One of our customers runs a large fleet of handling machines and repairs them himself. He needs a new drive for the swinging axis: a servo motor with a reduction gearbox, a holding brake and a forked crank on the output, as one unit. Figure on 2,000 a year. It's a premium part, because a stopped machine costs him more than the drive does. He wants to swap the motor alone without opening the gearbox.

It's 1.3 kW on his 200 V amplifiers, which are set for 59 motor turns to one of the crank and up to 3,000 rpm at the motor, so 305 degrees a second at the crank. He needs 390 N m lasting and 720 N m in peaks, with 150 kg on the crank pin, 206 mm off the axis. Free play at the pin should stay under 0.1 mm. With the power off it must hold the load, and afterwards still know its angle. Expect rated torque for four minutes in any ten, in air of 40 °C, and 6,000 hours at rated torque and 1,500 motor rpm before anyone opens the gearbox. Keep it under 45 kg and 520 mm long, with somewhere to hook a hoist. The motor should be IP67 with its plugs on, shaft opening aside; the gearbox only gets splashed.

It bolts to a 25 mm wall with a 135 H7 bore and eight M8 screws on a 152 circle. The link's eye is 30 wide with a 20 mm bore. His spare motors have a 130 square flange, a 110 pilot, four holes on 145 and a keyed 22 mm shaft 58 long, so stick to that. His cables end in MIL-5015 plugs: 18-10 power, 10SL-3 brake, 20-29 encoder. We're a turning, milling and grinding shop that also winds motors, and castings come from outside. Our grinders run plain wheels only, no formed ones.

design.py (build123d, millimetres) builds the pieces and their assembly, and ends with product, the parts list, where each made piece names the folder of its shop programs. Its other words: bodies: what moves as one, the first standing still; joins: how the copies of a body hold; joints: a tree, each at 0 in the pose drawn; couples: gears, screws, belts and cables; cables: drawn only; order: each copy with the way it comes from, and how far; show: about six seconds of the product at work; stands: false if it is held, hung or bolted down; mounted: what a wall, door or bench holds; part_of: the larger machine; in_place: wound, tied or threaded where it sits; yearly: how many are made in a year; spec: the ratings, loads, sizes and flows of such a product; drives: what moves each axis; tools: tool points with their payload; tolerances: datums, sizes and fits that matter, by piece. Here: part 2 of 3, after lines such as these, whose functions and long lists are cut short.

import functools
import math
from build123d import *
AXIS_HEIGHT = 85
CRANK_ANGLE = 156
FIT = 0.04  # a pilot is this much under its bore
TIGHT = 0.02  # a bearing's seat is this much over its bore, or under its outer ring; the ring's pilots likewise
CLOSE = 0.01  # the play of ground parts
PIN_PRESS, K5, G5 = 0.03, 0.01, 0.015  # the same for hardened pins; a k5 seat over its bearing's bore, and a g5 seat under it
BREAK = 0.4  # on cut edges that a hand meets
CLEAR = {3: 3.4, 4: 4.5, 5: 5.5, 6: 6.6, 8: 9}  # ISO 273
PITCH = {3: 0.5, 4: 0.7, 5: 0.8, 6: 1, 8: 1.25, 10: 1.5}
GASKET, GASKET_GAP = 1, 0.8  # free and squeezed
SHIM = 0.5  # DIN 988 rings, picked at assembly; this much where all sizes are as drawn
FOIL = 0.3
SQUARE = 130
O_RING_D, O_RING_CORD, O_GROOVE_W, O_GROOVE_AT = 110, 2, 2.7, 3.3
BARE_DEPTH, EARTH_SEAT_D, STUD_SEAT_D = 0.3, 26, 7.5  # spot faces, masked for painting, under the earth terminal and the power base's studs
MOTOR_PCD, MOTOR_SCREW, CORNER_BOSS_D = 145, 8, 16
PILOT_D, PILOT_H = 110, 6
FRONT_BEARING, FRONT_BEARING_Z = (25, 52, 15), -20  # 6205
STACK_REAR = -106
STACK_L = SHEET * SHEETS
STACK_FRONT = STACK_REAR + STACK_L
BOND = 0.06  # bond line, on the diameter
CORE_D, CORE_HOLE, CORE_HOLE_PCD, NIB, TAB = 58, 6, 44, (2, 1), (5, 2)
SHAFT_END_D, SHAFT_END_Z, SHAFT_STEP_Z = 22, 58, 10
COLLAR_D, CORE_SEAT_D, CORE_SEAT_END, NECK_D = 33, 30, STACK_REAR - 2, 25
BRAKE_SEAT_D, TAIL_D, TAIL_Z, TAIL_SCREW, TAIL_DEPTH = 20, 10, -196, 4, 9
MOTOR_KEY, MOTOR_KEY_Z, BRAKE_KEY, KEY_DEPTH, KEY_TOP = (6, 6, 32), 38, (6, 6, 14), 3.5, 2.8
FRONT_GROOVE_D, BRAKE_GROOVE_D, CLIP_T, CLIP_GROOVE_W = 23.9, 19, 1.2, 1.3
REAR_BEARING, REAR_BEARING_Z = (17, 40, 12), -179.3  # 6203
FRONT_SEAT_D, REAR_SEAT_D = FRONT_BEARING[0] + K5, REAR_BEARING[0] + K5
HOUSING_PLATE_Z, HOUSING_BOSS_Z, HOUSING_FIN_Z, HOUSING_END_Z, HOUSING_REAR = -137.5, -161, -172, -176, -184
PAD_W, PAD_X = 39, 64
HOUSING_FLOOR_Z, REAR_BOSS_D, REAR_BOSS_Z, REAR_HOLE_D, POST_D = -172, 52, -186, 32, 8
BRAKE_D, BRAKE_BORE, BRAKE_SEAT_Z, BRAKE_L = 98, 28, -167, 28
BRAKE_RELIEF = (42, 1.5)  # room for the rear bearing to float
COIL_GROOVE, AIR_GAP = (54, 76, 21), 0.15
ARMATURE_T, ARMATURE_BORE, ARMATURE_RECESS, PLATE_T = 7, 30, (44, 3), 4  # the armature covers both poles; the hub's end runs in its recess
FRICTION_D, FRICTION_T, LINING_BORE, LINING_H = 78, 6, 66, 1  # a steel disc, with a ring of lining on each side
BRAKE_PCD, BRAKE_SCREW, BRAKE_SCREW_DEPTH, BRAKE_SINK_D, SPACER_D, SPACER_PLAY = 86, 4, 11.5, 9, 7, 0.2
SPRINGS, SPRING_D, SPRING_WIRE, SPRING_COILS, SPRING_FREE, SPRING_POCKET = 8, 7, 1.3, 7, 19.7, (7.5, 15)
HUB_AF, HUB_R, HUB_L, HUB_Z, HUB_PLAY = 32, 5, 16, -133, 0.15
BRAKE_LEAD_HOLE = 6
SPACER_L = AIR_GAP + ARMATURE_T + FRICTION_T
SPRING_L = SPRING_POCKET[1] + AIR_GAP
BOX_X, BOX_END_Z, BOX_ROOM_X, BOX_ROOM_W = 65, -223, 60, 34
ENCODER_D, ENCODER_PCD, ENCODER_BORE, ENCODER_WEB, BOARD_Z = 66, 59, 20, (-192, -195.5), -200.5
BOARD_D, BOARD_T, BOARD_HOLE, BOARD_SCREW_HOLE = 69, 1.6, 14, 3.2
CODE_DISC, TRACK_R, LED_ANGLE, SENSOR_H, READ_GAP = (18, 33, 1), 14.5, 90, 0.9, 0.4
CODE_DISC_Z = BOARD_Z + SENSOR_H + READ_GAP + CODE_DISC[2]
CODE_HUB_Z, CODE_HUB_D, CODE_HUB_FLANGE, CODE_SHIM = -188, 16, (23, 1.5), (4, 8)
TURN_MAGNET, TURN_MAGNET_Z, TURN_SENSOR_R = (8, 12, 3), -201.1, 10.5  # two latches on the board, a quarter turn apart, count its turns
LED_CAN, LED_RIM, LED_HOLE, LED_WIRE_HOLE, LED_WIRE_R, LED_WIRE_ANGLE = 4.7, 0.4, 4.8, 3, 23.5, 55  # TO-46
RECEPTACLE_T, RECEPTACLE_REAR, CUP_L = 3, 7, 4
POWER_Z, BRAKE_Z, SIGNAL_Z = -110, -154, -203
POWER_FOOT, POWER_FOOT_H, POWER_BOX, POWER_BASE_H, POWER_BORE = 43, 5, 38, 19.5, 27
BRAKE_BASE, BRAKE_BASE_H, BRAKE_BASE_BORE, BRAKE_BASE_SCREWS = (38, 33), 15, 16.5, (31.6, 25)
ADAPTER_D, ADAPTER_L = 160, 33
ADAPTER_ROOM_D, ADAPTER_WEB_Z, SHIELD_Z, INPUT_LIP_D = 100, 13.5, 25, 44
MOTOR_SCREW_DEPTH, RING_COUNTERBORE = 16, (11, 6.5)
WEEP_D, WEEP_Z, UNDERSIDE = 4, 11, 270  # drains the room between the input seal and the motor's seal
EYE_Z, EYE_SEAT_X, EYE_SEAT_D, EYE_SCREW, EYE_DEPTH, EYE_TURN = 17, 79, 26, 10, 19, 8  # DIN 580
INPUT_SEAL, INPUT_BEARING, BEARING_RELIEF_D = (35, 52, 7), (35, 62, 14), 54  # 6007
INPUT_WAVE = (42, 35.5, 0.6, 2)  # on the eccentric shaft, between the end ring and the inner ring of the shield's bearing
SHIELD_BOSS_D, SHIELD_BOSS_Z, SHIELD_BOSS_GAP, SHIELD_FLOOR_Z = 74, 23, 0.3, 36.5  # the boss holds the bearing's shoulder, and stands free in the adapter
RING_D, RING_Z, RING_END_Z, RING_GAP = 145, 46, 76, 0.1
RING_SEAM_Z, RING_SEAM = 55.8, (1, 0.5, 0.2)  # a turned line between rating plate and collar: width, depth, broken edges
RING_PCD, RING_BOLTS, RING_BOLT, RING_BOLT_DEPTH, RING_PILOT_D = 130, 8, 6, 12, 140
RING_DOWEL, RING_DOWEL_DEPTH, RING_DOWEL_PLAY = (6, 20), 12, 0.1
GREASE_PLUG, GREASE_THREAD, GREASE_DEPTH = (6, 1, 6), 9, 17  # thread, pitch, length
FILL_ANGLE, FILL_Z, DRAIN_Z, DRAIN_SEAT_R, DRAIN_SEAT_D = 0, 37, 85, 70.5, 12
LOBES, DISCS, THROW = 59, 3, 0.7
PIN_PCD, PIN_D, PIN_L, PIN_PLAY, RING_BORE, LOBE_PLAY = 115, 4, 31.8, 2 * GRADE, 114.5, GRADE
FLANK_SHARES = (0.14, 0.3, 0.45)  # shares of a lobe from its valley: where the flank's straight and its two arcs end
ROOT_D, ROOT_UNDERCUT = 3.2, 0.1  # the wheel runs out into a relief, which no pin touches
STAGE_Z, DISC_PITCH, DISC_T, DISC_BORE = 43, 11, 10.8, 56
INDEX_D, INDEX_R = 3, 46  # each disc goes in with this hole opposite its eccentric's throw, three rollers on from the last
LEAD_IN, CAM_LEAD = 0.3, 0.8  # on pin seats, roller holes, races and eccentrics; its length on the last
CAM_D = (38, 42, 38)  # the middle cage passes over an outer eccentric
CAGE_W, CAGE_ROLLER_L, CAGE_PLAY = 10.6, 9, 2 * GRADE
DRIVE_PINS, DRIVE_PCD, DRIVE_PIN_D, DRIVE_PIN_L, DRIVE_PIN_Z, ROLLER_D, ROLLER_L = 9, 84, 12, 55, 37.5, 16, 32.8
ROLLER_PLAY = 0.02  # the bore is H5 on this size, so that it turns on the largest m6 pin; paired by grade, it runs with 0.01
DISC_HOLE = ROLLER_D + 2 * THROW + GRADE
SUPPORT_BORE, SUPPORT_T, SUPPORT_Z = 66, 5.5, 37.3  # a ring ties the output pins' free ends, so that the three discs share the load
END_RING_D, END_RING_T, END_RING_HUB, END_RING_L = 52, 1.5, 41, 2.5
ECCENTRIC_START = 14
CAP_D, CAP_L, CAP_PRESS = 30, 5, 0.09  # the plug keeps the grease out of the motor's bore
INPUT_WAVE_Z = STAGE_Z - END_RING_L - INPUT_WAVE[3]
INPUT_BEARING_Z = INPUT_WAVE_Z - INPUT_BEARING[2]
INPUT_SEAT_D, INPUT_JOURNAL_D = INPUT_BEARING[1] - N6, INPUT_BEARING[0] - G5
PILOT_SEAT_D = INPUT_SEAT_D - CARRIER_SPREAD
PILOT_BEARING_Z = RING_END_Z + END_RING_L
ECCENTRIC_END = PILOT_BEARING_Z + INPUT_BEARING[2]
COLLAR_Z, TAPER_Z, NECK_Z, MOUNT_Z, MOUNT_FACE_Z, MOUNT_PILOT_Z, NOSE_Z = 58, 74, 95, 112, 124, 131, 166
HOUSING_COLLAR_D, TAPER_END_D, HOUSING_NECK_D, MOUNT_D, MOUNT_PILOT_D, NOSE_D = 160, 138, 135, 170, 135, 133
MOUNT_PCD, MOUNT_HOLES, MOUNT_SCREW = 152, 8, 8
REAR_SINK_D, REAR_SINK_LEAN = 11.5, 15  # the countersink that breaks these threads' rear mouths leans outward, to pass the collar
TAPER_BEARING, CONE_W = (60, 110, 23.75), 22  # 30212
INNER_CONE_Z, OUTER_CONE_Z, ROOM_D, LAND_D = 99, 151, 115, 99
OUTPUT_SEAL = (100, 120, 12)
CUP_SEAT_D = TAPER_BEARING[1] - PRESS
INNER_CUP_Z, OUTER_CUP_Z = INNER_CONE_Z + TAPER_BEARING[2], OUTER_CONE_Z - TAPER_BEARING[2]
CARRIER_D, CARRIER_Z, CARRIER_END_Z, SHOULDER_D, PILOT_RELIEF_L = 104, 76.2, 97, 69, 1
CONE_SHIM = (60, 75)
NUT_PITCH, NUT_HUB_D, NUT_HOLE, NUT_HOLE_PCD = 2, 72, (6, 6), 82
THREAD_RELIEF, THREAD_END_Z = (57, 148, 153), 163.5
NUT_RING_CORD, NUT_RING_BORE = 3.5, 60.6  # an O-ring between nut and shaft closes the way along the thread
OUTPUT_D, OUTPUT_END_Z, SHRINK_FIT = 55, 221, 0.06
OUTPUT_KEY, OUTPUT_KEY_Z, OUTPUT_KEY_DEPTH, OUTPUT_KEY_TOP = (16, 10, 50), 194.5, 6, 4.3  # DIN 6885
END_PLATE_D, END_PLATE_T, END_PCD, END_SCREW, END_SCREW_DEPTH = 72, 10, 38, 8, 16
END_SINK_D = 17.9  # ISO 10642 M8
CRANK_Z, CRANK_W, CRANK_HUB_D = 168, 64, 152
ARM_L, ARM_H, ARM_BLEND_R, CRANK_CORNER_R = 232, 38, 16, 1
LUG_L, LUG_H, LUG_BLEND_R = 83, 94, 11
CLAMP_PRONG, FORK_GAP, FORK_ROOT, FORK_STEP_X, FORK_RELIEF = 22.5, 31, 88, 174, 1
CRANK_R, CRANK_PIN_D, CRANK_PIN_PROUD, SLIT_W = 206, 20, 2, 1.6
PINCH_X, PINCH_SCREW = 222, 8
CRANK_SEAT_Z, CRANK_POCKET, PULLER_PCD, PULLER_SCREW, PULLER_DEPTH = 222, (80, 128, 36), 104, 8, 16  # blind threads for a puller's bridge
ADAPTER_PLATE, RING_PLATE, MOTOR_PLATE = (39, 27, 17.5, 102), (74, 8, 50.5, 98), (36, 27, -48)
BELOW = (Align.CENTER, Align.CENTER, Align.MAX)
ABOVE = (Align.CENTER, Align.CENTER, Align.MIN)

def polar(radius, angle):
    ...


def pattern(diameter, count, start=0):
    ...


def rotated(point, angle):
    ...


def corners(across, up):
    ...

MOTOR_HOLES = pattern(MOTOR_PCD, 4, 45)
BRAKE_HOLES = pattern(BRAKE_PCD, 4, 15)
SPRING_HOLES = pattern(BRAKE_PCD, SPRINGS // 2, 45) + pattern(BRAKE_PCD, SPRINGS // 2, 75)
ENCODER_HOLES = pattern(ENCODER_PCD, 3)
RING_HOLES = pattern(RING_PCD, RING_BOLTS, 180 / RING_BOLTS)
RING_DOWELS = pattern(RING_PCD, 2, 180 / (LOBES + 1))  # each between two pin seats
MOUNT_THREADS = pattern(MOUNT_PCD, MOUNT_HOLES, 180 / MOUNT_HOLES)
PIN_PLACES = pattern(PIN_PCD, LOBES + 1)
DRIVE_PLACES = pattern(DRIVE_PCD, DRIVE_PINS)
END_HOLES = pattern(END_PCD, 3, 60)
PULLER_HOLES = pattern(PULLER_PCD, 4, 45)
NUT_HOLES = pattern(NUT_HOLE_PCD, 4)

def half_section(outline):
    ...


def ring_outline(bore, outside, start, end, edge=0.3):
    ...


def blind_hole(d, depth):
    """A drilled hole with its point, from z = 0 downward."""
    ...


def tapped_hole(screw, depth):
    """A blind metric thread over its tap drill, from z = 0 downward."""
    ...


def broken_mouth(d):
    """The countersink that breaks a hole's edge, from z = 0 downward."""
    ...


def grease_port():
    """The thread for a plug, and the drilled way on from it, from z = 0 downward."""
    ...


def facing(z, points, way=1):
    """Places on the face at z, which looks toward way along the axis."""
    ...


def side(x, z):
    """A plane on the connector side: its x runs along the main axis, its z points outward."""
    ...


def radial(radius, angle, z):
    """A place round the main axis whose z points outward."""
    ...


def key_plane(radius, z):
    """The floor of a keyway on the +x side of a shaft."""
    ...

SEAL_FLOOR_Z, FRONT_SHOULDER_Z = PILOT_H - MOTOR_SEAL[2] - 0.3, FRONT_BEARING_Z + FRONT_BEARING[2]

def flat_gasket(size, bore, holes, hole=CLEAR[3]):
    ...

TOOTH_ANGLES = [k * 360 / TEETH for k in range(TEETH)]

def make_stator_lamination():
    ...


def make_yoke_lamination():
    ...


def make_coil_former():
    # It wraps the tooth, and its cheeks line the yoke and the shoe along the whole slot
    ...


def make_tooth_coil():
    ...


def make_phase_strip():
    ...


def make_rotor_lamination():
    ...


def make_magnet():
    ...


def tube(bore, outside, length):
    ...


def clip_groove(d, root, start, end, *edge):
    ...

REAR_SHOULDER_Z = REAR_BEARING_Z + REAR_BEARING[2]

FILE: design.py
MOTOR_SHAFT = [(0, SHAFT_END_Z), (SHAFT_END_D - FIT / 2, SHAFT_END_Z, 1), (SHAFT_END_D - FIT / 2, SHAFT_STEP_Z), (FRONT_SEAT_D, SHAFT_STEP_Z, 1),
               *clip_groove(FRONT_SEAT_D, FRONT_GROOVE_D, FRONT_SHOULDER_Z + CLIP_GROOVE_W, FRONT_SHOULDER_Z),
               (FRONT_SEAT_D, FRONT_BEARING_Z), (COLLAR_D, FRONT_BEARING_Z, 0.5), (COLLAR_D, STACK_FRONT, 0.3), (CORE_SEAT_D - BOND, STACK_FRONT),
               (CORE_SEAT_D - BOND, CORE_SEAT_END, 0.8), (NECK_D, CORE_SEAT_END), (NECK_D, HUB_Z + HUB_L, 0.3), (BRAKE_SEAT_D - FIT / 2, HUB_Z + HUB_L),
               *clip_groove(BRAKE_SEAT_D - FIT / 2, BRAKE_GROOVE_D, HUB_Z, HUB_Z - CLIP_GROOVE_W),
               (BRAKE_SEAT_D - FIT / 2, REAR_SHOULDER_Z, 0.3), (REAR_SEAT_D, REAR_SHOULDER_Z), (REAR_SEAT_D, REAR_BEARING_Z - 1, 0.8),
               (TAIL_D - CLOSE, REAR_BEARING_Z - 1), (TAIL_D - CLOSE, TAIL_Z, 0.5), (0, TAIL_Z)]
TAB_SLOT_L, TAB_SLOT_DEPTH = STACK_L + 10, TAB[1] + 0.2
MOTOR_KEYWAYS = [(SHAFT_END_D / 2 - KEY_DEPTH, MOTOR_KEY_Z, MOTOR_KEY[2], MOTOR_KEY[0]),  # floor, middle, length, width
                 (BRAKE_SEAT_D / 2 - KEY_DEPTH, HUB_Z + HUB_L / 2, BRAKE_KEY[2], BRAKE_KEY[0]),
                 (CORE_SEAT_D / 2 - TAB_SLOT_DEPTH, STACK_FRONT + TAB[0] / 2 + 1 - TAB_SLOT_L / 2, TAB_SLOT_L, TAB[0])]


def make_motor_shaft():
    with BuildPart() as shaft:
        revolve(half_section(MOTOR_SHAFT), Axis.Z)
        for floor, z, length, width in MOTOR_KEYWAYS:
            with BuildSketch(key_plane(floor, z)):
                SlotOverall(length, width)
            extrude(amount=COLLAR_D / 2, mode=Mode.SUBTRACT)
        with Locations(*facing(TAIL_Z, [(0, 0)], -1)):
            add(tapped_hole(TAIL_SCREW, TAIL_DEPTH), mode=Mode.SUBTRACT)
    return shaft.part


# ================================================================ Brake
BRAKE_BODY = [(BRAKE_RELIEF[0], 0), (BRAKE_D, 0, 0.5), (BRAKE_D, BRAKE_L, 0.5), (BRAKE_BORE, BRAKE_L, 0.5), (BRAKE_BORE, BRAKE_RELIEF[1]), BRAKE_RELIEF]


def make_brake_body():
    inside, outside, depth = COIL_GROOVE
    with BuildPart() as body:
        revolve(half_section(BRAKE_BODY), Axis.Z)
        with BuildSketch(Plane.XY.offset(BRAKE_L)):
            Circle(outside / 2)
            Circle(inside / 2, mode=Mode.SUBTRACT)
        extrude(amount=-depth, mode=Mode.SUBTRACT)
        with Locations(*facing(BRAKE_L, SPRING_HOLES)):
            Cylinder(SPRING_POCKET[0] / 2, SPRING_POCKET[1], align=BELOW, mode=Mode.SUBTRACT)
        with Locations(*BRAKE_HOLES):
            Hole(CLEAR[BRAKE_SCREW] / 2)
        with Locations(side(BRAKE_D / 2, BRAKE_Z - BRAKE_SEAT_Z)):
            add(blind_hole(BRAKE_LEAD_HOLE, (BRAKE_D - outside) / 2 + 1), mode=Mode.SUBTRACT)
    return body.part


def make_brake_coil():
    return tube(COIL_GROOVE[0] + 0.2, COIL_GROOVE[1] - 0.2, COIL_GROOVE[2] - 1)


def make_brake_armature():
    with BuildPart() as armature:
        Cylinder(BRAKE_D / 2, ARMATURE_T, align=ABOVE)
        with Locations((0, 0, ARMATURE_T)):
            CounterBoreHole(ARMATURE_BORE / 2, ARMATURE_RECESS[0] / 2, ARMATURE_RECESS[1])
        with Locations(*BRAKE_HOLES):
            Hole((SPACER_D + SPACER_PLAY) / 2)
    return armature.part


def make_brake_plate():
    # Its bore passes over the rotor, so that the brake is closed last, with the disc on its hub
    with BuildPart() as plate:
        Cylinder(BRAKE_D / 2, PLATE_T, align=ABOVE)
        Hole(LINING_BORE / 2)
        with Locations(*facing(PLATE_T, BRAKE_HOLES)):
            CounterSinkHole(CLEAR[BRAKE_SCREW] / 2, BRAKE_SINK_D / 2, counter_sink_angle=90)
    return plate.part


BRAKE_SPACER = [(CLEAR[BRAKE_SCREW], 0), (SPACER_D, 0), (SPACER_D, SPACER_L), (CLEAR[BRAKE_SCREW], SPACER_L)]


def make_brake_spacer():
    with BuildPart() as spacer:
        revolve(half_section(BRAKE_SPACER), Axis.Z)
    return spacer.part


def make_friction_disc():
    with BuildPart() as disc:
        with BuildSketch():
            Circle(FRICTION_D / 2)
            RectangleRounded(HUB_AF, HUB_AF, HUB_R, mode=Mode.SUBTRACT)
        extrude(amount=FRICTION_T - 2 * LINING_H)
    return disc.part


def make_brake_lining():
    return tube(LINING_BORE, FRICTION_D, LINING_H)


def make_brake_hub():
    with BuildPart() as hub:
        with BuildSketch():
            RectangleRounded(HUB_AF - HUB_PLAY, HUB_AF - HUB_PLAY, HUB_R)
        extrude(amount=HUB_L)
        Hole(BRAKE_SEAT_D / 2)
        chamfer(hub.faces().sort_by(Axis.Z)[0].outer_wire().edges(), 1)
        Box(BRAKE_SEAT_D / 2 + KEY_TOP, BRAKE_KEY[0], HUB_L, align=(Align.MIN, Align.CENTER, Align.MIN), mode=Mode.SUBTRACT)
    return hub.part


def make_brake_spring():
    return tube(SPRING_D - 2 * SPRING_WIRE, SPRING_D, SPRING_L)


# ================================================================ Encoder
ENCODER_BASE = [(REAR_BOSS_D, HOUSING_REAR, 0.3), (ENCODER_D, HOUSING_REAR, 0.3), (ENCODER_D, BOARD_Z, 0.3), (REAR_BOSS_D, BOARD_Z, 0.3), (REAR_BOSS_D, ENCODER_WEB[1]),
                (ENCODER_BORE, ENCODER_WEB[1]), (ENCODER_BORE, ENCODER_WEB[0]), (REAR_BOSS_D, ENCODER_WEB[0])]
LED_AT, LED_WIRE_AT = polar(TRACK_R, LED_ANGLE), polar(LED_WIRE_R, LED_WIRE_ANGLE)
LED_PADS = [polar(LED_WIRE_R, LED_WIRE_ANGLE + way * 4.4) for way in (-1, 1)]


def make_encoder_base():
    with BuildPart() as base:
        revolve(half_section(ENCODER_BASE), Axis.Z)
        for points, d in ((ENCODER_HOLES, CLEAR[3]), ([LED_AT], LED_HOLE), ([LED_WIRE_AT], LED_WIRE_HOLE)):
            with Locations(*facing(HOUSING_REAR, points)):
                Hole(d / 2)
    return base.part


CODE_HUB_END, CODE_HUB_FLOOR, TRACKS_Z = TURN_MAGNET_Z - TURN_MAGNET[2], TAIL_Z - SHIM, CODE_DISC_Z - CODE_DISC[2]
# The disc is centred on the hub's bore by its tracks, under a microscope, while the glue sets
CODE_HUB = [(TAIL_D, CODE_HUB_Z, 0.3), (CODE_HUB_D, CODE_HUB_Z, 0.3), (CODE_HUB_D, CODE_DISC_Z + CODE_HUB_FLANGE[1]), (CODE_HUB_FLANGE[0], CODE_DISC_Z + CODE_HUB_FLANGE[1]),
            (CODE_HUB_FLANGE[0], CODE_DISC_Z), (CODE_DISC[0] - BOND, CODE_DISC_Z), (CODE_DISC[0] - BOND, TRACKS_Z, 0.3), (TURN_MAGNET[1], TRACKS_Z), (TURN_MAGNET[1], TURN_MAGNET_Z),
            (TURN_MAGNET[0] - BOND, TURN_MAGNET_Z), (TURN_MAGNET[0] - BOND, CODE_HUB_END, 0.3), (CLEAR[TAIL_SCREW], CODE_HUB_END), (CLEAR[TAIL_SCREW], CODE_HUB_FLOOR), (TAIL_D, CODE_HUB_FLOOR)]


def make_encoder_hub():
    with BuildPart() as hub:
        revolve(half_section(CODE_HUB), Axis.Z)
    return hub.part


def make_encoder_board():
    with BuildPart() as board:
        Cylinder(BOARD_D / 2, BOARD_T, align=ABOVE)
        Hole(BOARD_HOLE / 2)
        with Locations(*ENCODER_HOLES):
            Hole(BOARD_SCREW_HOLE / 2)
    return board.part


# ================================================================ Reducer
BOSS_ROOM_D, BOSS_ROOM_Z = SHIELD_BOSS_D + 2, SHIELD_BOSS_Z - SHIELD_BOSS_GAP
INPUT_SEAL_Z = BOSS_ROOM_Z - INPUT_SEAL[2] - 0.3
ADAPTER = [(PILOT_D, 0, 0.5), (ADAPTER_D, 0, 1), (ADAPTER_D, ADAPTER_L, 1), (RING_D, ADAPTER_L, 0.5), (RING_D, SHIELD_Z), (BOSS_ROOM_D, SHIELD_Z, 0.3), (BOSS_ROOM_D, BOSS_ROOM_Z),
           (INPUT_SEAL[1], BOSS_ROOM_Z, 0.6), (INPUT_SEAL[1], INPUT_SEAL_Z), (INPUT_LIP_D, INPUT_SEAL_Z), (INPUT_LIP_D, ADAPTER_WEB_Z), (ADAPTER_ROOM_D, ADAPTER_WEB_Z),
           (ADAPTER_ROOM_D, PILOT_H + 1), (PILOT_D, PILOT_H + 1)]
WEEP_PLACE, WEEP_L = radial(ADAPTER_D / 2, UNDERSIDE, WEEP_Z), (ADAPTER_D - ADAPTER_ROOM_D) / 2 + 1


def make_adapter():
    with BuildPart() as adapter:
        revolve(half_section(ADAPTER), Axis.Z)
        with Locations(*facing(0, MOTOR_HOLES, -1)):
            add(tapped_hole(MOTOR_SCREW, MOTOR_SCREW_DEPTH), mode=Mode.SUBTRACT)
        with Locations(*facing(0, RING_HOLES, -1)):
            CounterBoreHole(CLEAR[RING_BOLT] / 2, RING_COUNTERBORE[0] / 2, RING_COUNTERBORE[1])
        with Locations(side(EYE_SEAT_X, EYE_Z)):
            Cylinder(EYE_SEAT_D / 2, 5, align=ABOVE, mode=Mode.SUBTRACT)
            add(tapped_hole(EYE_SCREW, EYE_DEPTH), mode=Mode.SUBTRACT)
        with Locations(WEEP_PLACE):
            Cylinder(WEEP_D / 2, WEEP_L, align=BELOW, mode=Mode.SUBTRACT)
    return adapter.part


END_SHIELD = [(BEARING_RELIEF_D, SHIELD_BOSS_Z, 0.3), (SHIELD_BOSS_D, SHIELD_BOSS_Z, 0.5), (SHIELD_BOSS_D, SHIELD_Z), (RING_D - FIT, SHIELD_Z, 0.5), (RING_D - FIT, RING_Z - RING_GAP, 0.3),
              (RING_PILOT_D - TIGHT, RING_Z - RING_GAP, 0.5), (RING_PILOT_D - TIGHT, STAGE_Z), (ROOM_D, STAGE_Z), (ROOM_D, SHIELD_FLOOR_Z),
              (INPUT_SEAT_D, SHIELD_FLOOR_Z, 0.5), (INPUT_SEAT_D, INPUT_BEARING_Z), (BEARING_RELIEF_D, INPUT_BEARING_Z)]
FILL_PLACE = radial(RING_D / 2, FILL_ANGLE, FILL_Z)


def make_end_shield():
    with BuildPart() as shield:
        revolve(half_section(END_SHIELD), Axis.Z)
        with Locations(*facing(STAGE_Z, RING_HOLES)):
            Hole(CLEAR[RING_BOLT] / 2)
        with Locations(FILL_PLACE):
            add(grease_port(), mode=Mode.SUBTRACT)
    return shield.part


SEAM_D, SEAM_FROM, SEAM_TO = RING_D - 2 * RING_SEAM[1], RING_SEAM_Z - RING_SEAM[0] / 2, RING_SEAM_Z + RING_SEAM[0] / 2
RING_HOUSING = [(RING_BORE, STAGE_Z), (RING_PILOT_D, STAGE_Z, 0.4), (RING_PILOT_D, RING_Z), (RING_D, RING_Z, 0.3), *clip_groove(RING_D, SEAM_D, SEAM_FROM, SEAM_TO, RING_SEAM[2]),
                (RING_D, RING_END_Z, 0.6), (RING_BORE, RING_END_Z)]


def make_ring_housing():
    # Its steel is tempered to 30 HRC as sold; the seats close just over the pins, which lie in them along their whole length
    with BuildPart() as ring:
        revolve(half_section(RING_HOUSING), Axis.Z)
        with Locations(*facing(STAGE_Z, PIN_PLACES, -1)):
            CounterSinkHole((PIN_D + PIN_PLAY) / 2, PIN_D / 2 + LEAD_IN, counter_sink_angle=90)
        with Locations(*facing(RING_END_Z, RING_HOLES)):
            Hole(CLEAR[RING_BOLT] / 2)
        with Locations(*facing(RING_END_Z, RING_DOWELS)):
            Hole((RING_DOWEL[0] - TIGHT) / 2)
    return ring.part


def lobe_point(share):
    """The disc's rim, share lobes on from the valley at +x: an epitrochoid, less a pin's radius."""
    t, pins, radius = 2 * math.pi * share / LOBES, LOBES + 1, PIN_PCD / 2
    normal = Vector(radius * math.cos(t) - THROW * pins * math.cos(pins * t), radius * math.sin(t) - THROW * pins * math.sin(pins * t)).normalized()
    point = Vector(radius * math.cos(t) - THROW * math.cos(pins * t), radius * math.sin(t) - THROW * math.sin(pins * t)) - normal * (PIN_D / 2 + LOBE_PLAY)
    return point.X, point.Y


def lobe_way(share):
    return (Vector(lobe_point(share + 1e-4)) - Vector(lobe_point(share - 1e-4))).normalized()


def arc_points(steps):
    """Points along the flank's two arcs, with so many steps to each."""
    shares = [low + (high - low) * k / steps for low, high in zip(FLANK_SHARES, FLANK_SHARES[1:]) for k in range(steps)]
    return [lobe_point(share) for share in (*shares, FLANK_SHARES[-1])]


def flank_points():
    """The root's centre, and the flank beside it: its foot, a straight past the turning point, and two arcs on to the tip's land."""
    arc = [Vector(point) for point in arc_points(2)]
    way, radius = lobe_way(FLANK_SHARES[0]), ROOT_D / 2
    centre = Vector(arc[0].X + (radius - ROOT_UNDERCUT - arc[0].Y * way.X) / way.Y, 0)
    foot = arc[0] + way * ((centre - arc[0]).dot(way) + math.sqrt(radius**2 - (radius - ROOT_UNDERCUT) ** 2))
    return [(p.X, p.Y) for p in (centre, foot, *arc)]


ROOT_AT, *FLANK = flank_points()
TIP_R, LOBE_ANGLE = math.hypot(*FLANK[-1]), 360 / LOBES
DISC_RACE = [(DISC_BORE + 2 * LEAD_IN, 0), (DISC_BORE, LEAD_IN), (DISC_BORE, DISC_T - LEAD_IN), (DISC_BORE + 2 * LEAD_IN, DISC_T)]
INDEX_AT = (-INDEX_R, 0)


def make_cycloid_disc():
    # The flanks are generated by a flat wheel instead of a formed one, so the roots are relieved and the tips have a land
    with BuildPart() as disc:
        with BuildSketch():
            with BuildLine():
                for k in range(LOBES):
                    falling, rising = ([rotated((x, hand * y), k * LOBE_ANGLE) for x, y in FLANK] for hand in (-1, 1))
                    ThreePointArc(falling[0], polar(ROOT_AT[0] - ROOT_D / 2, k * LOBE_ANGLE), rising[0])
                    for flank in (falling, rising):
                        Line(*flank[:2])
                        ThreePointArc(*flank[1:4])
                        ThreePointArc(*flank[3:])
                    ThreePointArc(rising[-1], polar(TIP_R, (k + 0.5) * LOBE_ANGLE), rotated(falling[-1], LOBE_ANGLE))
            make_face()
        extrude(amount=DISC_T)
        revolve(half_section([(0, 0), *DISC_RACE, (0, DISC_T)]), Axis.Z, mode=Mode.SUBTRACT)
        with Locations(*facing(DISC_T, DRIVE_PLACES)):
            CounterSinkHole(DISC_HOLE / 2, DISC_HOLE / 2 + LEAD_IN, counter_sink_angle=90)
        with Locations(INDEX_AT):
            Hole(INDEX_D / 2)
    return disc.part


CAM_CENTRES = pattern(2 * THROW, DISCS)

ECCENTRIC_CORE = [(SHAFT_END_D, ECCENTRIC_START, 1), (INPUT_JOURNAL_D, ECCENTRIC_START, 1.2), (INPUT_JOURNAL_D, ECCENTRIC_END, 0.5), (CAP_D - CAP_PRESS, ECCENTRIC_END, 0.3),
                  (CAP_D - CAP_PRESS, ECCENTRIC_END - CAP_L), (SHAFT_END_D, ECCENTRIC_END - CAP_L)]


def cam_race(k):
    """The outside of eccentric k, about its own centre, with a lead-in at each end."""
    d, start, end = CAM_D[k] - CAGE_PLAY, STAGE_Z + k * DISC_PITCH, STAGE_Z + (k + 1) * DISC_PITCH
    return [(d - 2 * LEAD_IN, start), (d, start + CAM_LEAD), (d, end - CAM_LEAD), (d - 2 * LEAD_IN, end)]


def make_eccentric_shaft():
    with BuildPart() as shaft:
        revolve(half_section(ECCENTRIC_CORE), Axis.Z)
        for k, (x, y) in enumerate(CAM_CENTRES):
            race = cam_race(k)
            section = half_section([(CAP_D, race[0][1]), *race, (CAP_D, race[-1][1])])
            revolve(section.moved(Pos(x, y)), Axis((x, y, 0), (0, 0, 1)))
        with Locations((0, 0, ECCENTRIC_START)):
            Box(SHAFT_END_D / 2 + KEY_TOP, MOTOR_KEY[0], ECCENTRIC_END - ECCENTRIC_START, align=(Align.MIN, Align.CENTER, Align.MIN), mode=Mode.SUBTRACT)
    return shaft.part


END_RING = [(INPUT_BEARING[0] + 0.2, 0, 0.5), (END_RING_D, 0), (END_RING_D, END_RING_T), (END_RING_HUB, END_RING_T), (END_RING_HUB, END_RING_L), (INPUT_BEARING[0] + 0.2, END_RING_L)]
ROLLER = ring_outline(DRIVE_PIN_D + ROLLER_PLAY, ROLLER_D, 0, ROLLER_L)


def make_end_ring():
    with BuildPart() as ring:
        revolve(half_section(END_RING), Axis.Z)
    return ring.part


def make_output_roller():
    with BuildPart() as roller:
        revolve(half_section(ROLLER), Axis.Z)
    return roller.part


def make_pin_support_ring():
    with BuildPart() as ring:
        Cylinder(CARRIER_D / 2, SUPPORT_T, align=ABOVE)
        Hole(SUPPORT_BORE / 2)
        with Locations(*facing(SUPPORT_T, DRIVE_PLACES)):
            CounterSinkHole((DRIVE_PIN_D - TIGHT) / 2, DRIVE_PIN_D / 2 + LEAD_IN, counter_sink_angle=90)
    return ring.part


OUTPUT_SEAL_Z = NOSE_Z - OUTPUT_SEAL[2] - 0.5
OUTPUT_HOUSING = [(RING_D - TIGHT, COLLAR_Z, 0.5), (HOUSING_COLLAR_D, COLLAR_Z, 0.6), (HOUSING_COLLAR_D, TAPER_Z), (TAPER_END_D, NECK_Z - 1), (HOUSING_NECK_D, NECK_Z + 0.5), (HOUSING_NECK_D, MOUNT_Z),
                  (MOUNT_D, MOUNT_Z, 0.8), (MOUNT_D, MOUNT_FACE_Z, 0.8), (MOUNT_PILOT_D - FIT, MOUNT_FACE_Z), (MOUNT_PILOT_D - FIT, MOUNT_PILOT_Z), (NOSE_D, MOUNT_PILOT_Z + 1), (NOSE_D, NOSE_Z, 1),
                  (OUTPUT_SEAL[1], NOSE_Z, 1), (OUTPUT_SEAL[1], OUTPUT_SEAL_Z), (CUP_SEAT_D, OUTPUT_SEAL_Z, 1), (CUP_SEAT_D, OUTER_CUP_Z), (LAND_D, OUTER_CUP_Z), (LAND_D, INNER_CUP_Z),
                  (CUP_SEAT_D, INNER_CUP_Z), (CUP_SEAT_D, INNER_CONE_Z + 2), (ROOM_D, INNER_CONE_Z), (ROOM_D, RING_END_Z), (RING_D - TIGHT, RING_END_Z)]
DRAIN_PLACE = radial(DRAIN_SEAT_R, UNDERSIDE, DRAIN_Z)
REAR_SINK_TIP = Pos((MOUNT_PCD - MOUNT_SCREW * math.tan(math.radians(2 * REAR_SINK_LEAN))) / 2, 0, MOUNT_Z + MOUNT_SCREW / 2)  # centres the cut on the hole
REAR_SINKS = [Rot(0, 0, 360 * (k + 0.5) / MOUNT_HOLES) * REAR_SINK_TIP * Rot(0, 180 - REAR_SINK_LEAN, 0) * Pos(0, 0, REAR_SINK_D / 2) for k in range(MOUNT_HOLES)]


def make_output_housing():
    with BuildPart() as housing:
        revolve(half_section(OUTPUT_HOUSING), Axis.Z)
        with Locations(*facing(RING_END_Z, RING_HOLES, -1)):
            add(tapped_hole(RING_BOLT, RING_BOLT_DEPTH), mode=Mode.SUBTRACT)
        with Locations(*facing(RING_END_Z, RING_DOWELS, -1)):
            add(blind_hole(RING_DOWEL[0] + RING_DOWEL_PLAY, RING_DOWEL_DEPTH), mode=Mode.SUBTRACT)
        with Locations(*facing(MOUNT_FACE_Z, MOUNT_THREADS)):
            Cylinder(MOUNT_SCREW / 2, MOUNT_FACE_Z - MOUNT_Z, align=BELOW, mode=Mode.SUBTRACT)
            add(broken_mouth(MOUNT_SCREW), mode=Mode.SUBTRACT)
        with Locations(*REAR_SINKS):
            Cone(0, REAR_SINK_D / 2, REAR_SINK_D / 2, align=BELOW, mode=Mode.SUBTRACT)
        with Locations(DRAIN_PLACE):
            Cylinder(DRAIN_SEAT_D / 2, DRAIN_SEAT_D, align=ABOVE, mode=Mode.SUBTRACT)
            add(grease_port(), mode=Mode.SUBTRACT)
    return housing.part


OUTPUT_SHAFT = [(0, ECCENTRIC_END + PILOT_RELIEF_L), (BEARING_RELIEF_D, ECCENTRIC_END + PILOT_RELIEF_L), (BEARING_RELIEF_D, ECCENTRIC_END), (PILOT_SEAT_D, ECCENTRIC_END), (PILOT_SEAT_D, CARRIER_Z, 0.5),
                (CARRIER_D, CARRIER_Z, 0.5), (CARRIER_D, CARRIER_END_Z, 0.5), (SHOULDER_D, CARRIER_END_Z), (SHOULDER_D, INNER_CONE_Z), (TAPER_BEARING[0] + TIGHT, INNER_CONE_Z),
                (TAPER_BEARING[0] + TIGHT, THREAD_RELIEF[1], 0.5), (THREAD_RELIEF[0], THREAD_RELIEF[1]), (THREAD_RELIEF[0], THREAD_RELIEF[2]), (TAPER_BEARING[0], THREAD_RELIEF[2]),
                (TAPER_BEARING[0], THREAD_END_Z, 1.4), (OUTPUT_D + SHRINK_FIT, THREAD_END_Z), (OUTPUT_D + SHRINK_FIT, OUTPUT_END_Z, 1), (0, OUTPUT_END_Z)]
OUTPUT_KEY_FLOOR = OUTPUT_D / 2 - OUTPUT_KEY_DEPTH


def make_output_shaft():
    with BuildPart() as shaft:
        revolve(half_section(OUTPUT_SHAFT), Axis.Z)
        with Locations(*facing(CARRIER_Z, DRIVE_PLACES)):
            Hole((DRIVE_PIN_D - PIN_PRESS) / 2)
        with BuildSketch(key_plane(OUTPUT_KEY_FLOOR, OUTPUT_KEY_Z)):
            SlotOverall(OUTPUT_KEY[2], OUTPUT_KEY[0])
        extrude(amount=OUTPUT_KEY[1], mode=Mode.SUBTRACT)
        with Locations(*facing(OUTPUT_END_Z, END_HOLES)):
            add(tapped_hole(END_SCREW, END_SCREW_DEPTH), mode=Mode.SUBTRACT)
    return shaft.part


# Two spacers, with shims between them clear of the cages, set the cones' preload, which neither nut nor crank can then raise.
# Each pair of bearings is gauged in its housing and needs 7.8 to 8.8, so shims of 0.3 to 1.3 are picked, in steps of 0.05
CONE_SPACER_Z = INNER_CONE_Z + CONE_W
CONE_SPACER_L = (OUTER_CONE_Z - CONE_W - CONE_SPACER_Z - SHIM) / 2
BEARING_SPACER = ring_outline(TAPER_BEARING[0] + 0.1, SHOULDER_D, 0, CONE_SPACER_L, 0.5)


def make_bearing_spacer():
    with BuildPart() as spacer:
        revolve(half_section(BEARING_SPACER), Axis.Z)
    return spacer.part


# The nut clamps cones and spacers and carries the seal's lip; it is set with thread locker, and the shrunk-on crank jams it
BEARING_NUT = [(TAPER_BEARING[0], OUTER_CONE_Z, 0.3), (NUT_HUB_D, OUTER_CONE_Z), (NUT_HUB_D, OUTER_CONE_Z + 1.5), (OUTPUT_SEAL[0], OUTER_CONE_Z + 1.5, 0.5),
               (OUTPUT_SEAL[0], CRANK_Z, 1.5), (NUT_RING_BORE, CRANK_Z, 0.8), (NUT_RING_BORE, THREAD_END_Z), (TAPER_BEARING[0], THREAD_END_Z)]


def make_bearing_nut():
    with BuildPart() as nut:
        revolve(half_section(BEARING_NUT), Axis.Z)
        with Locations(*facing(CRANK_Z, NUT_HOLES)):
            add(blind_hole(*NUT_HOLE), mode=Mode.SUBTRACT)
    return nut.part


# ================================================================ Crank, its arm along +x
def crank_outline():
    with BuildSketch(Plane.XY.offset(CRANK_Z)) as outline:
        Circle(CRANK_HUB_D / 2)
        Rectangle(ARM_L, ARM_H, align=(Align.MIN, Align.CENTER))
        Rectangle(LUG_L, LUG_H, align=(Align.MAX, Align.CENTER))
        fillet(outline.vertices().filter_by_position(Axis.X, 0, CRANK_HUB_D / 2).filter_by(lambda v: abs(v.Y) > 1), ARM_BLEND_R)
        fillet(outline.vertices().filter_by_position(Axis.X, -CRANK_HUB_D / 2, 0), LUG_BLEND_R)
        ends = outline.vertices().group_by(Axis.X)
        fillet(ends[0] + ends[-1], CRANK_CORNER_R)
    return outline.sketch


FORK_Z = CRANK_Z + CLAMP_PRONG + FORK_GAP / 2
PINCH_Z = CRANK_Z + (CLAMP_PRONG - FORK_RELIEF) / 2
CRANK_END_Z = CRANK_Z + CRANK_W
PIN_MOUTHS = facing(CRANK_END_Z, [(CRANK_R, 0)]) + facing(CRANK_Z, [(CRANK_R, 0)], -1)
PINCH_MOUTH = Plane(origin=(PINCH_X, ARM_H / 2, PINCH_Z), z_dir=(0, 1, 0)).location


def make_crank():
    with BuildPart() as crank:
        extrude(crank_outline(), CRANK_W)
        with BuildSketch(Plane.XZ):
            with Locations((ARM_L, FORK_Z)):
                SlotOverall(2 * (ARM_L - FORK_ROOT), FORK_GAP)
                RectangleRounded(2 * (ARM_L - FORK_STEP_X), FORK_GAP + 2 * FORK_RELIEF, ARM_BLEND_R / 2)
        extrude(amount=ARM_H, both=True, mode=Mode.SUBTRACT)
        rims = crank.edges().filter_by(lambda e: abs(e.center().Y) > ARM_H / 2 - CRANK_CORNER_R or e.center().X > ARM_L - CRANK_CORNER_R)
        fork_rim = rims.filter_by_position(Axis.X, FORK_ROOT, ARM_L).filter_by(lambda e: abs(e.center().Z - FORK_Z) < FORK_GAP / 2 + FORK_RELIEF + 0.1)
        chamfer(fork_rim + crank.edges().group_by(Axis.Z)[0] + crank.edges().group_by(Axis.Z)[-1], BREAK)
        with BuildSketch(Plane.XY.offset(CRANK_END_Z)):
            Circle(CRANK_POCKET[1] / 2)
        extrude(amount=CRANK_SEAT_Z - CRANK_END_Z, mode=Mode.SUBTRACT)
        with BuildSketch(Plane.XY.offset(CRANK_END_Z)):
            Circle(CRANK_POCKET[1] / 2)
            Circle(CRANK_POCKET[0] / 2, mode=Mode.SUBTRACT)
        extrude(amount=-CRANK_POCKET[2], mode=Mode.SUBTRACT)
        for d, z in zip(CRANK_POCKET, (CRANK_SEAT_Z, CRANK_END_Z)):
            chamfer(crank.edges().filter_by(GeomType.CIRCLE).filter_by(lambda e: abs(e.radius - d / 2) < 0.01 and abs(e.center().Z - z) < 0.01), BREAK)
        with Locations((0, 0, CRANK_Z)):
            Hole(OUTPUT_D / 2)
            Cone(OUTPUT_D / 2 + 1, OUTPUT_D / 2, 1, align=ABOVE, mode=Mode.SUBTRACT)
            Box(OUTPUT_D / 2 + OUTPUT_KEY_TOP, OUTPUT_KEY[0], CRANK_W, align=(Align.MIN, Align.CENTER, Align.MIN), mode=Mode.SUBTRACT)
        with Locations(*facing(CRANK_END_Z - CRANK_POCKET[2], PULLER_HOLES)):
            add(tapped_hole(PULLER_SCREW, PULLER_DEPTH), mode=Mode.SUBTRACT)
        with Locations((CRANK_R, 0, CRANK_Z)):
            Hole(CRANK_PIN_D / 2)
            Box(ARM_L - CRANK_R, SLIT_W, CLAMP_PRONG, align=(Align.MIN, Align.CENTER, Align.MIN), mode=Mode.SUBTRACT)
        with Locations(Plane(origin=(PINCH_X, 0, PINCH_Z), z_dir=(0, -1, 0))):
            Cylinder(CLEAR[PINCH_SCREW] / 2, ARM_H / 2, align=ABOVE, mode=Mode.SUBTRACT)
            Cylinder(PINCH_SCREW / 2, ARM_H / 2, align=BELOW, mode=Mode.SUBTRACT)
        for plane, length in ((Plane(origin=(CRANK_R, 0, CRANK_Z), x_dir=(0, 1, 0), z_dir=(1, 0, 0)), ARM_L - CRANK_R), (Plane(origin=(ARM_L, 0, CRANK_Z)), CLAMP_PRONG)):
            with BuildSketch(plane):  # a vee breaks the slit's edges
                RegularPolygon(SLIT_W / 2 + BREAK, 4)
            extrude(amount=length, mode=Mode.SUBTRACT)
        with Locations(*PIN_MOUTHS):
            add(broken_mouth(CRANK_PIN_D), mode=Mode.SUBTRACT)
        with Locations(PINCH_MOUTH):
            add(broken_mouth(PINCH_SCREW), mode=Mode.SUBTRACT)
    return crank.part


CRANK_PIN = [(0, 0), (CRANK_PIN_D - FIT / 2, 0, 0.8), (CRANK_PIN_D - FIT / 2, CRANK_W + CRANK_PIN_PROUD, 0.8), (0, CRANK_W + CRANK_PIN_PROUD)]


def make_crank_pin():
    with BuildPart() as pin:
        revolve(half_section(CRANK_PIN), Axis.Z)
    return pin.part


def make_end_plate():
    with BuildPart() as plate:
        Cylinder(END_PLATE_D / 2, END_PLATE_T, align=ABOVE)
        with Locations(*facing(END_PLATE_T, END_HOLES)):
            CounterSinkHole(CLEAR[END_SCREW] / 2, END_SINK_D / 2, counter_sink_angle=90)
    return plate.part


# ================================================================ Rating plates
def curved_plate(d, length, width):
    arc = math.degrees(length / (d / 2))
    with BuildPart() as plate:
        section = half_section([(d, -width / 2), (d + 2 * FOIL, -width / 2), (d + 2 * FOIL, width / 2), (d, width / 2)])
        revolve(section.rotate(Axis.Z, -arc / 2), Axis.Z, arc)
    return plate.part


def make_adapter_plate():
    return curved_plate(ADAPTER_D + BOND, *ADAPTER_PLATE[:2])


def make_ring_plate():
    return curved_plate(RING_D + BOND, *RING_PLATE[:2])


def make_motor_plate():
    with BuildPart() as plate:
        with BuildSketch():
            RectangleRounded(*MOTOR_PLATE[:2], 1)
        extrude(amount=FOIL)
    return plate.part


# ================================================================ Bought parts
CAP_HEAD = {3: (5.5, 2.5), 4: (7, 3), 5: (8.5, 4), 6: (10, 5), 8: (13, 6)}  # ISO 4762: head and socket
PAN_HEAD = {3: (5.6, 2.4), 4: (8, 3.1)}  # ISO 7045


def shank(d, length):
    return [(d, 0), (d, -length, 0.5 * PITCH[d]), (0, -length)]


def make_cap_screw(d, length):
    head, socket = CAP_HEAD[d]
    with BuildPart() as screw:
        revolve(half_section([(0, d), (head, d, 0.1 * d), (head, 0), *shank(d, length)]), Axis.Z)
        with BuildSketch(Plane.XY.offset(d)):
            RegularPolygon(socket / 2, 6, major_radius=False)
        extrude(amount=-0.55 * d, mode=Mode.SUBTRACT)
    return screw.part


def make_countersunk_screw(d, length, head):
    socket = 0.625 * d
    with BuildPart() as screw:
        revolve(half_section([(0, 0), (head, 0), (d, (d - head) / 2), *shank(d, length)[1:]]), Axis.Z)
        with BuildSketch():
            RegularPolygon(socket / 2, 6, major_radius=False)
        extrude(amount=-0.44 * d, mode=Mode.SUBTRACT)
    return screw.part


def make_pan_screw(d, length):
    head, high = PAN_HEAD[d]
    with BuildPart() as screw:
        revolve(half_section([(0, high), (0.57 * head, high), (0.87 * head, 0.8 * high), (head, 0.45 * high), (head, 0), *shank(d, length)]), Axis.Z)
        with BuildSketch(Plane.XY.offset(high)):
            Rectangle(d, 0.22 * d)
            Rectangle(0.22 * d, d)
        extrude(amount=-0.6 * high, mode=Mode.SUBTRACT)
    return screw.part


def make_hexagon_bolt(d=8, length=35, flats=13, high=5.3):
    with BuildPart() as bolt:
        with BuildSketch():
            RegularPolygon(flats / 2, 6, major_radius=False)
        extrude(amount=high)
        revolve(half_section([(0, high), (flats, high), (flats + 2.6, high - 0.8), (flats + 2.6, 0), (0, 0)]), Axis.Z, mode=Mode.INTERSECT)
        revolve(half_section([(0, 0), *shank(d, length)]), Axis.Z)
    return bolt.part


def make_spring_washer(bore=8.1, outside=12.7, high=2):
    with BuildPart() as washer:
        add(tube(bore, outside, high))
        Box(outside, 0.6, high, align=(Align.MIN, Align.CENTER, Align.MIN), mode=Mode.SUBTRACT)
    return washer.part


def make_eye_bolt(length=17, collar=25, outside=45, inside=25, high=45):
    wire = (outside - inside) / 2
    with BuildPart() as bolt:
        revolve(half_section([(0, 8), (0.56 * wire, 8), (collar - 0.5, 3.6), (collar, 3.6), (collar, 0), *shank(EYE_SCREW, length)]), Axis.Z)
        with Locations(Location((0, 0, high - outside / 2), (90, 0, 0))):
            Torus((outside - wire) / 2, wire / 2)
    return bolt.part


def make_dowel(d, length):
    with BuildPart() as pin:
        revolve(half_section([(0, 0), (d, 0, 0.08 * d), (d, length, 0.08 * d), (0, length)]), Axis.Z)
    return pin.part


def make_key(width, high, length):
    with BuildPart() as key:
        with BuildSketch():
            SlotOverall(length, width)
        extrude(amount=high)
    return key.part


def make_circlip(groove, width, lug, gap=4):
    with BuildPart() as clip:
        with BuildSketch():
            with Locations((0, 0.2 * width)):
                Circle(groove / 2 + 0.8 * width)
            with Locations((0, -0.3 * groove)):
                Rectangle(3 * gap, groove, align=(Align.CENTER, Align.MAX))
            Circle(groove / 2 + lug, mode=Mode.INTERSECT)
            Circle(groove / 2, mode=Mode.SUBTRACT)
            Rectangle(gap, groove, align=(Align.CENTER, Align.MAX), mode=Mode.SUBTRACT)
            with Locations(*[(way * gap, -math.sqrt((groove / 2 + lug - 2) ** 2 - gap**2)) for way in (1, -1)]):
                Circle(1, mode=Mode.SUBTRACT)
        extrude(amount=CLIP_T)
    return clip.part


def make_ball_bearing(bore, outside, width):
    """Inner ring, and outer ring with its balls and shields."""
    race, rings = bore + 0.32 * (outside - bore), []
    for small, large in ((bore, race), (race + 0.1, outside)):
        with BuildPart() as ring:
            revolve(half_section(ring_outline(small, large, 0, width)), Axis.Z)
        rings.append(ring.part)
    return rings


def make_taper_bearing(cone_w=CONE_W, cup_w=19, roller=11.8, rollers=19, race=90.5, cup_angle=15, lean=13.2):
    """Cone with rollers, and cup; the cup's back lies on z = 0."""
    bore, outside, width = TAPER_BEARING
    half, slope = math.radians(cup_angle - lean), math.tan(math.radians(cup_angle))
    low, high, long = width - 0.87 * cone_w, width - 0.19 * cone_w, 0.68 * cone_w
    apex = -race / 2 / slope
    reach = ((low + high) / 2 - apex) / math.cos(math.radians(lean))
    with BuildPart() as cup:
        revolve(half_section([(0.08 - 2 * apex * slope, 0), (outside, 0, 1.2), (outside, cup_w), (0.08 + 2 * (cup_w - apex) * slope, cup_w)]), Axis.Z)
    small, large = [2 * (z - apex) * math.tan(math.radians(lean) - half) + 0.1 for z in (low, high)]
    with BuildPart() as cone:
        revolve(half_section([(bore, width - cone_w, 0.5), (small + 0.24 * roller, width - cone_w), (small + 0.24 * roller, low), (small, low), (large, high),
                              (large + 0.7 * roller, high), (large + 0.7 * roller, width), (bore, width, 1.5)]), Axis.Z)
        with Locations(*[Rot(0, 0, 360 * k / rollers) * Pos(0, 0, apex) * Rot(0, lean, 0) * Pos(0, 0, reach) for k in range(rollers)]):
            Cone((reach - long / 2) * math.tan(half), (reach + long / 2) * math.tan(half), long)
    return cone.part, cup.part


def make_roller_cage(bore):
    roller, pitch = (DISC_BORE - bore) / 2, (DISC_BORE + bore) / 2
    with BuildPart() as cage:
        add(tube(pitch - roller / 2, pitch + roller / 2, CAGE_W))
        with Locations((0, 0, CAGE_W / 2)):
            with PolarLocations(pitch / 2, int(math.pi * pitch / roller / 1.25)):
                Cylinder(roller / 2, CAGE_ROLLER_L)
    return cage.part


def make_shaft_seal(bore, outside, width):
    """The air side lies on z = 0."""
    case = [(0.93, 0), (1, 0.1), (1, 0.9), (0.93, 1), (0.76, 1), (0.72, 0.95), (0.72, 0.28)]
    lip = [(0.3, 0.28), (0.25, 0.42), (0.3, 0.56), (0.4, 0.62), (0.4, 0.72), (0.36, 0.88), (0.3, 0.95), (0.23, 0.95), (0, 0.72), (0.205, 0.28), (0.22, 0)]
    with BuildPart() as seal:
        revolve(half_section([*[(bore + a * (outside - bore), b * width) for a, b in case], *[(bore + 2 * a * width, b * width) for a, b in lip]]), Axis.Z)
    return seal.part


def make_o_ring(bore, cord):
    with BuildPart() as ring:
        Torus((bore + cord) / 2, cord / 2)
    return ring.part


def make_wave_washer(outside, inside, sheet, high):
    rims = [Edge.make_spline([(*polar(d / 2, a), (high - sheet) / 2 * (1 + math.cos(math.radians(3 * a)))) for a in range(0, 360, 10)], periodic=True) for d in (inside, outside)]
    with BuildPart() as washer:
        extrude(Face.make_surface_from_curves(*rims), sheet, dir=(0, 0, 1))
    return washer.part


def make_core_plug(wall=1):
    with BuildPart() as plug:
        revolve(half_section([(0, 0), (CAP_D, 0, 0.6), (CAP_D, CAP_L - 0.5), (CAP_D - 2 * wall, CAP_L - 0.5), (CAP_D - 2 * wall, wall), (0, wall)]), Axis.Z)
    return plug.part


def make_grease_plug(socket=3):
    """Its outer end lies on z = 0; the thread's taper is left out."""
    d, pitch, length = GREASE_PLUG
    with BuildPart() as plug:
        revolve(half_section([(0, 0), (d, 0, 0.6 * pitch), (d, -length, 0.6 * pitch), (0, -length)]), Axis.Z)
        with BuildSketch():
            RegularPolygon(socket / 2, 6, major_radius=False)
        extrude(amount=-socket, mode=Mode.SUBTRACT)
    return plug.part


def make_led():
    with BuildPart() as led:
        revolve(half_section([(0, 0), (5.4, 0), (5.4, LED_RIM), (LED_CAN, LED_RIM), (LED_CAN, 4.7), (3.9, 4.7), (2.4, 5.3), (0, 5.6)]), Axis.Z)
        with GridLocations(2.5, 0, 2, 1):
            Box(0.5, 0.5, 4, align=BELOW)
    return led.part


def make_lead_bush(d, length, wall):
    """The flange's underside lies on z = 0."""
    outside, bore, flange = d - BOND, d - 2 * wall, d + 3 * wall
    with BuildPart() as bush:
        revolve(half_section([(bore, wall, 0.3 * wall), (flange, wall), (flange, 0), (outside, 0), (outside, -length, 0.3 * wall), (bore, -length)]), Axis.Z)
    return bush.part


def make_ring_terminal(stud=4.3, outside=8, sheet=0.8):
    with BuildPart() as terminal:
        with BuildSketch():
            Circle(outside / 2)
            Rectangle(outside, outside / 2, align=(Align.MIN, Align.CENTER))
            Circle(stud / 2, mode=Mode.SUBTRACT)
        extrude(amount=sheet)
        with Locations((outside - 1.5, 0, 0)):
            Cylinder(1.6, 5, align=ABOVE)
    return terminal.part


def contacts(kind):
    return [point for count, radius in kind["rings"] for point in pattern(2 * radius, count, 45)]


def make_receptacle(kind):
    """The flange's underside lies on z = 0; pins stand in the shell, and solder cups behind it."""
    shell, high, barrel, floor = kind["shell"], kind["high"], kind["barrel"], RECEPTACLE_T + 3
    with BuildPart() as receptacle:
        with BuildSketch():
            RectangleRounded(kind["flange"], kind["flange"], (kind["flange"] - kind["holes"]) / 2 - 0.5)
            with Locations(*corners(kind["holes"], kind["holes"])):
                Circle(1.6, mode=Mode.SUBTRACT)
        extrude(amount=RECEPTACLE_T)
        revolve(half_section([(0, -RECEPTACLE_REAR), (barrel, -RECEPTACLE_REAR, 0.5), (barrel, 0), (shell - 1.6, 0), (shell - 1.6, floor + 1), (shell, floor + 2), (shell, high - 2),
                              (shell - 1.6, high - 1.2), (shell - 1.6, high), (shell - 4.4, high), (shell - 4.4, floor), (0, floor)]), Axis.Z)
        with Locations((0, shell / 2 - 2.2, floor)):  # polarising key
            Box(1.6, 1.6, high - floor - 1, align=ABOVE)
        with Locations(*facing(-RECEPTACLE_REAR - CUP_L, contacts(kind))):
            Cylinder(kind["pin"] / 2, RECEPTACLE_REAR + CUP_L + high - 3, align=ABOVE)
    return receptacle.part


def make_receptacle_gasket(kind):
    return flat_gasket((kind["flange"], kind["flange"]), kind["barrel"] + 0.4, corners(kind["holes"], kind["holes"]))


# ================================================================ Places
MAIN = Plane(origin=(0, 0, AXIS_HEIGHT), x_dir=(0, 1, 0), z_dir=(1, 0, 0)).location
TURNED = MAIN * Rot(0, 0, CRANK_ANGLE)
FLIP = Rot(180, 0, 0)
SQUEEZED = Pos(0, 0, -(GASKET + GASKET_GAP) / 2)  # a gasket under the face at z = 0
POWER_BASE_X, BRAKE_BASE_X = SQUARE / 2 + GASKET_GAP, PAD_X + GASKET_GAP
POWER_X, BRAKE_X, SIGNAL_X = POWER_BASE_X + POWER_BASE_H + GASKET_GAP, BRAKE_BASE_X + BRAKE_BASE_H + GASKET_GAP, BOX_X + GASKET_GAP
DISC_PLACES = [TURNED * Rot(0, 0, 360 * k / DISCS) * Pos(THROW, 0, STAGE_Z + (k + 0.5) * DISC_PITCH) for k in range(DISCS)]
TEETH_PLACES = [MAIN * Rot(0, 0, angle) * Pos(0, 0, STACK_REAR + STACK_L / 2) for angle in TOOTH_ANGLES]
EARTH_X = SQUARE / 2 - BARE_DEPTH
PINCH_PLACE = TURNED * Plane(origin=(PINCH_X, -ARM_H / 2, PINCH_Z), x_dir=(1, 0, 0), z_dir=(0, -1, 0)).location


def at(z):
    return Pos(0, 0, z)


def outward(x, z):
    return MAIN * side(x, z).location


if __name__ == "__main__":
    front_inner, front_outer = make_ball_bearing(*FRONT_BEARING)
    rear_inner, rear_outer = make_ball_bearing(*REAR_BEARING)
    input_inner, input_outer = make_ball_bearing(*INPUT_BEARING)
    taper_cone, taper_cup = make_taper_bearing()
    stator_sheet, yoke_sheet, rotor_sheet = make_stator_lamination(), make_yoke_lamination(), make_rotor_lamination()
    former, coil, strip, magnet = make_coil_former(), make_tooth_coil(), make_phase_strip(), make_magnet()
    cone_spacer, grease_plug, lining = make_bearing_spacer(), make_grease_plug(), make_brake_lining()
    disc, roller, end_ring, spring, spacer = make_cycloid_disc(), make_output_roller(), make_end_ring(), make_brake_spring(), make_brake_spacer()
    ring_pin, drive_pin, outer_cage, o_ring = make_dowel(PIN_D, PIN_L), make_dowel(DRIVE_PIN_D, DRIVE_PIN_L), make_roller_cage(CAM_D[0]), make_o_ring(O_RING_D, O_RING_CORD)
    m3x10, m3x20, m3x25, m3x30 = [make_pan_screw(3, length) for length in (10, 20, 25, 30)]
    m3x12, m4x25, m5x16, m5x40 = make_cap_screw(3, 12), make_cap_screw(4, 25), make_cap_screw(5, 16), make_cap_screw(5, 40)
    m6x80, m8x25, spring_washer = make_cap_screw(6, 80), make_cap_screw(8, 25), make_spring_washer()
    sunk_screw, brake_screw = make_countersunk_screw(END_SCREW, 25, END_SINK_D), make_countersunk_screw(BRAKE_SCREW, 55, BRAKE_SINK_D)
    taper_places = [at(INNER_CUP_Z) * FLIP, at(OUTER_CUP_Z)]
    input_places = [at(INPUT_BEARING_Z), at(PILOT_BEARING_Z)]
    assembly = Compound(children=[
        MAIN * make_output_housing(),  # Output housing-1
        MAIN * make_ring_housing(),  # Ring housing-1
        MAIN * make_end_shield(),  # End shield-1
        MAIN * make_adapter(),  # Adapter-1
        *[MAIN * p * m6x80 for p in facing(RING_COUNTERBORE[1], RING_HOLES, -1)],  # Ring bolt
        *[MAIN * p * make_dowel(*RING_DOWEL) for p in facing(RING_END_Z - RING_DOWEL[1] / 2, RING_DOWELS)],  # Ring dowel
        *[MAIN * p * ring_pin for p in facing((STAGE_Z + RING_END_Z - PIN_L) / 2, PIN_PLACES)],  # Ring pin
        *[MAIN * p * taper_cup for p in taper_places],  # Taper bearing cup
        *[TURNED * p * taper_cone for p in taper_places],  # Taper bearing cone
        MAIN * at(NOSE_Z - 0.5) * FLIP * make_shaft_seal(*OUTPUT_SEAL),  # Output seal-1
        MAIN * at(INPUT_SEAL_Z) * make_shaft_seal(*INPUT_SEAL),  # Input seal-1
        TURNED * at(INPUT_WAVE_Z) * make_wave_washer(*INPUT_WAVE),  # Input wave washer-1
        *[MAIN * p * at(-0.3) * grease_plug for p in (FILL_PLACE, DRAIN_PLACE)],  # Grease plug
        outward(EYE_SEAT_X, EYE_Z) * Rot(0, 0, 90 + EYE_TURN) * make_eye_bolt(),  # Lifting eye-1
        TURNED * make_output_shaft(),  # Output shaft-1
        *[TURNED * p * drive_pin for p in facing(DRIVE_PIN_Z, DRIVE_PLACES)],  # Output pin
        *[TURNED * p * roller for p in facing((STAGE_Z + RING_END_Z - ROLLER_L) / 2, DRIVE_PLACES)],  # Output roller
        TURNED * at(SUPPORT_Z) * make_pin_support_ring(),  # Pin support ring-1
        *[TURNED * at(CONE_SPACER_Z + k * (CONE_SPACER_L + SHIM)) * cone_spacer for k in range(2)],  # Bearing spacer
        TURNED * at(CONE_SPACER_Z + CONE_SPACER_L) * tube(CONE_SHIM[0] + 0.1, CONE_SHIM[1], SHIM),  # Preload shim-1
        TURNED * make_bearing_nut(),  # Bearing nut-1
        TURNED * at((THREAD_END_Z + CRANK_Z) / 2) * make_o_ring(OUTPUT_D, NUT_RING_CORD),  # Nut O-ring-1
        TURNED * key_plane(OUTPUT_KEY_FLOOR, OUTPUT_KEY_Z).location * make_key(*OUTPUT_KEY),  # Crank key-1
        TURNED * make_crank(),  # Crank-1
        TURNED * at(CRANK_SEAT_Z) * make_end_plate(),  # End plate-1
        *[TURNED * p * sunk_screw for p in facing(CRANK_SEAT_Z + END_PLATE_T, END_HOLES)],  # End plate screw
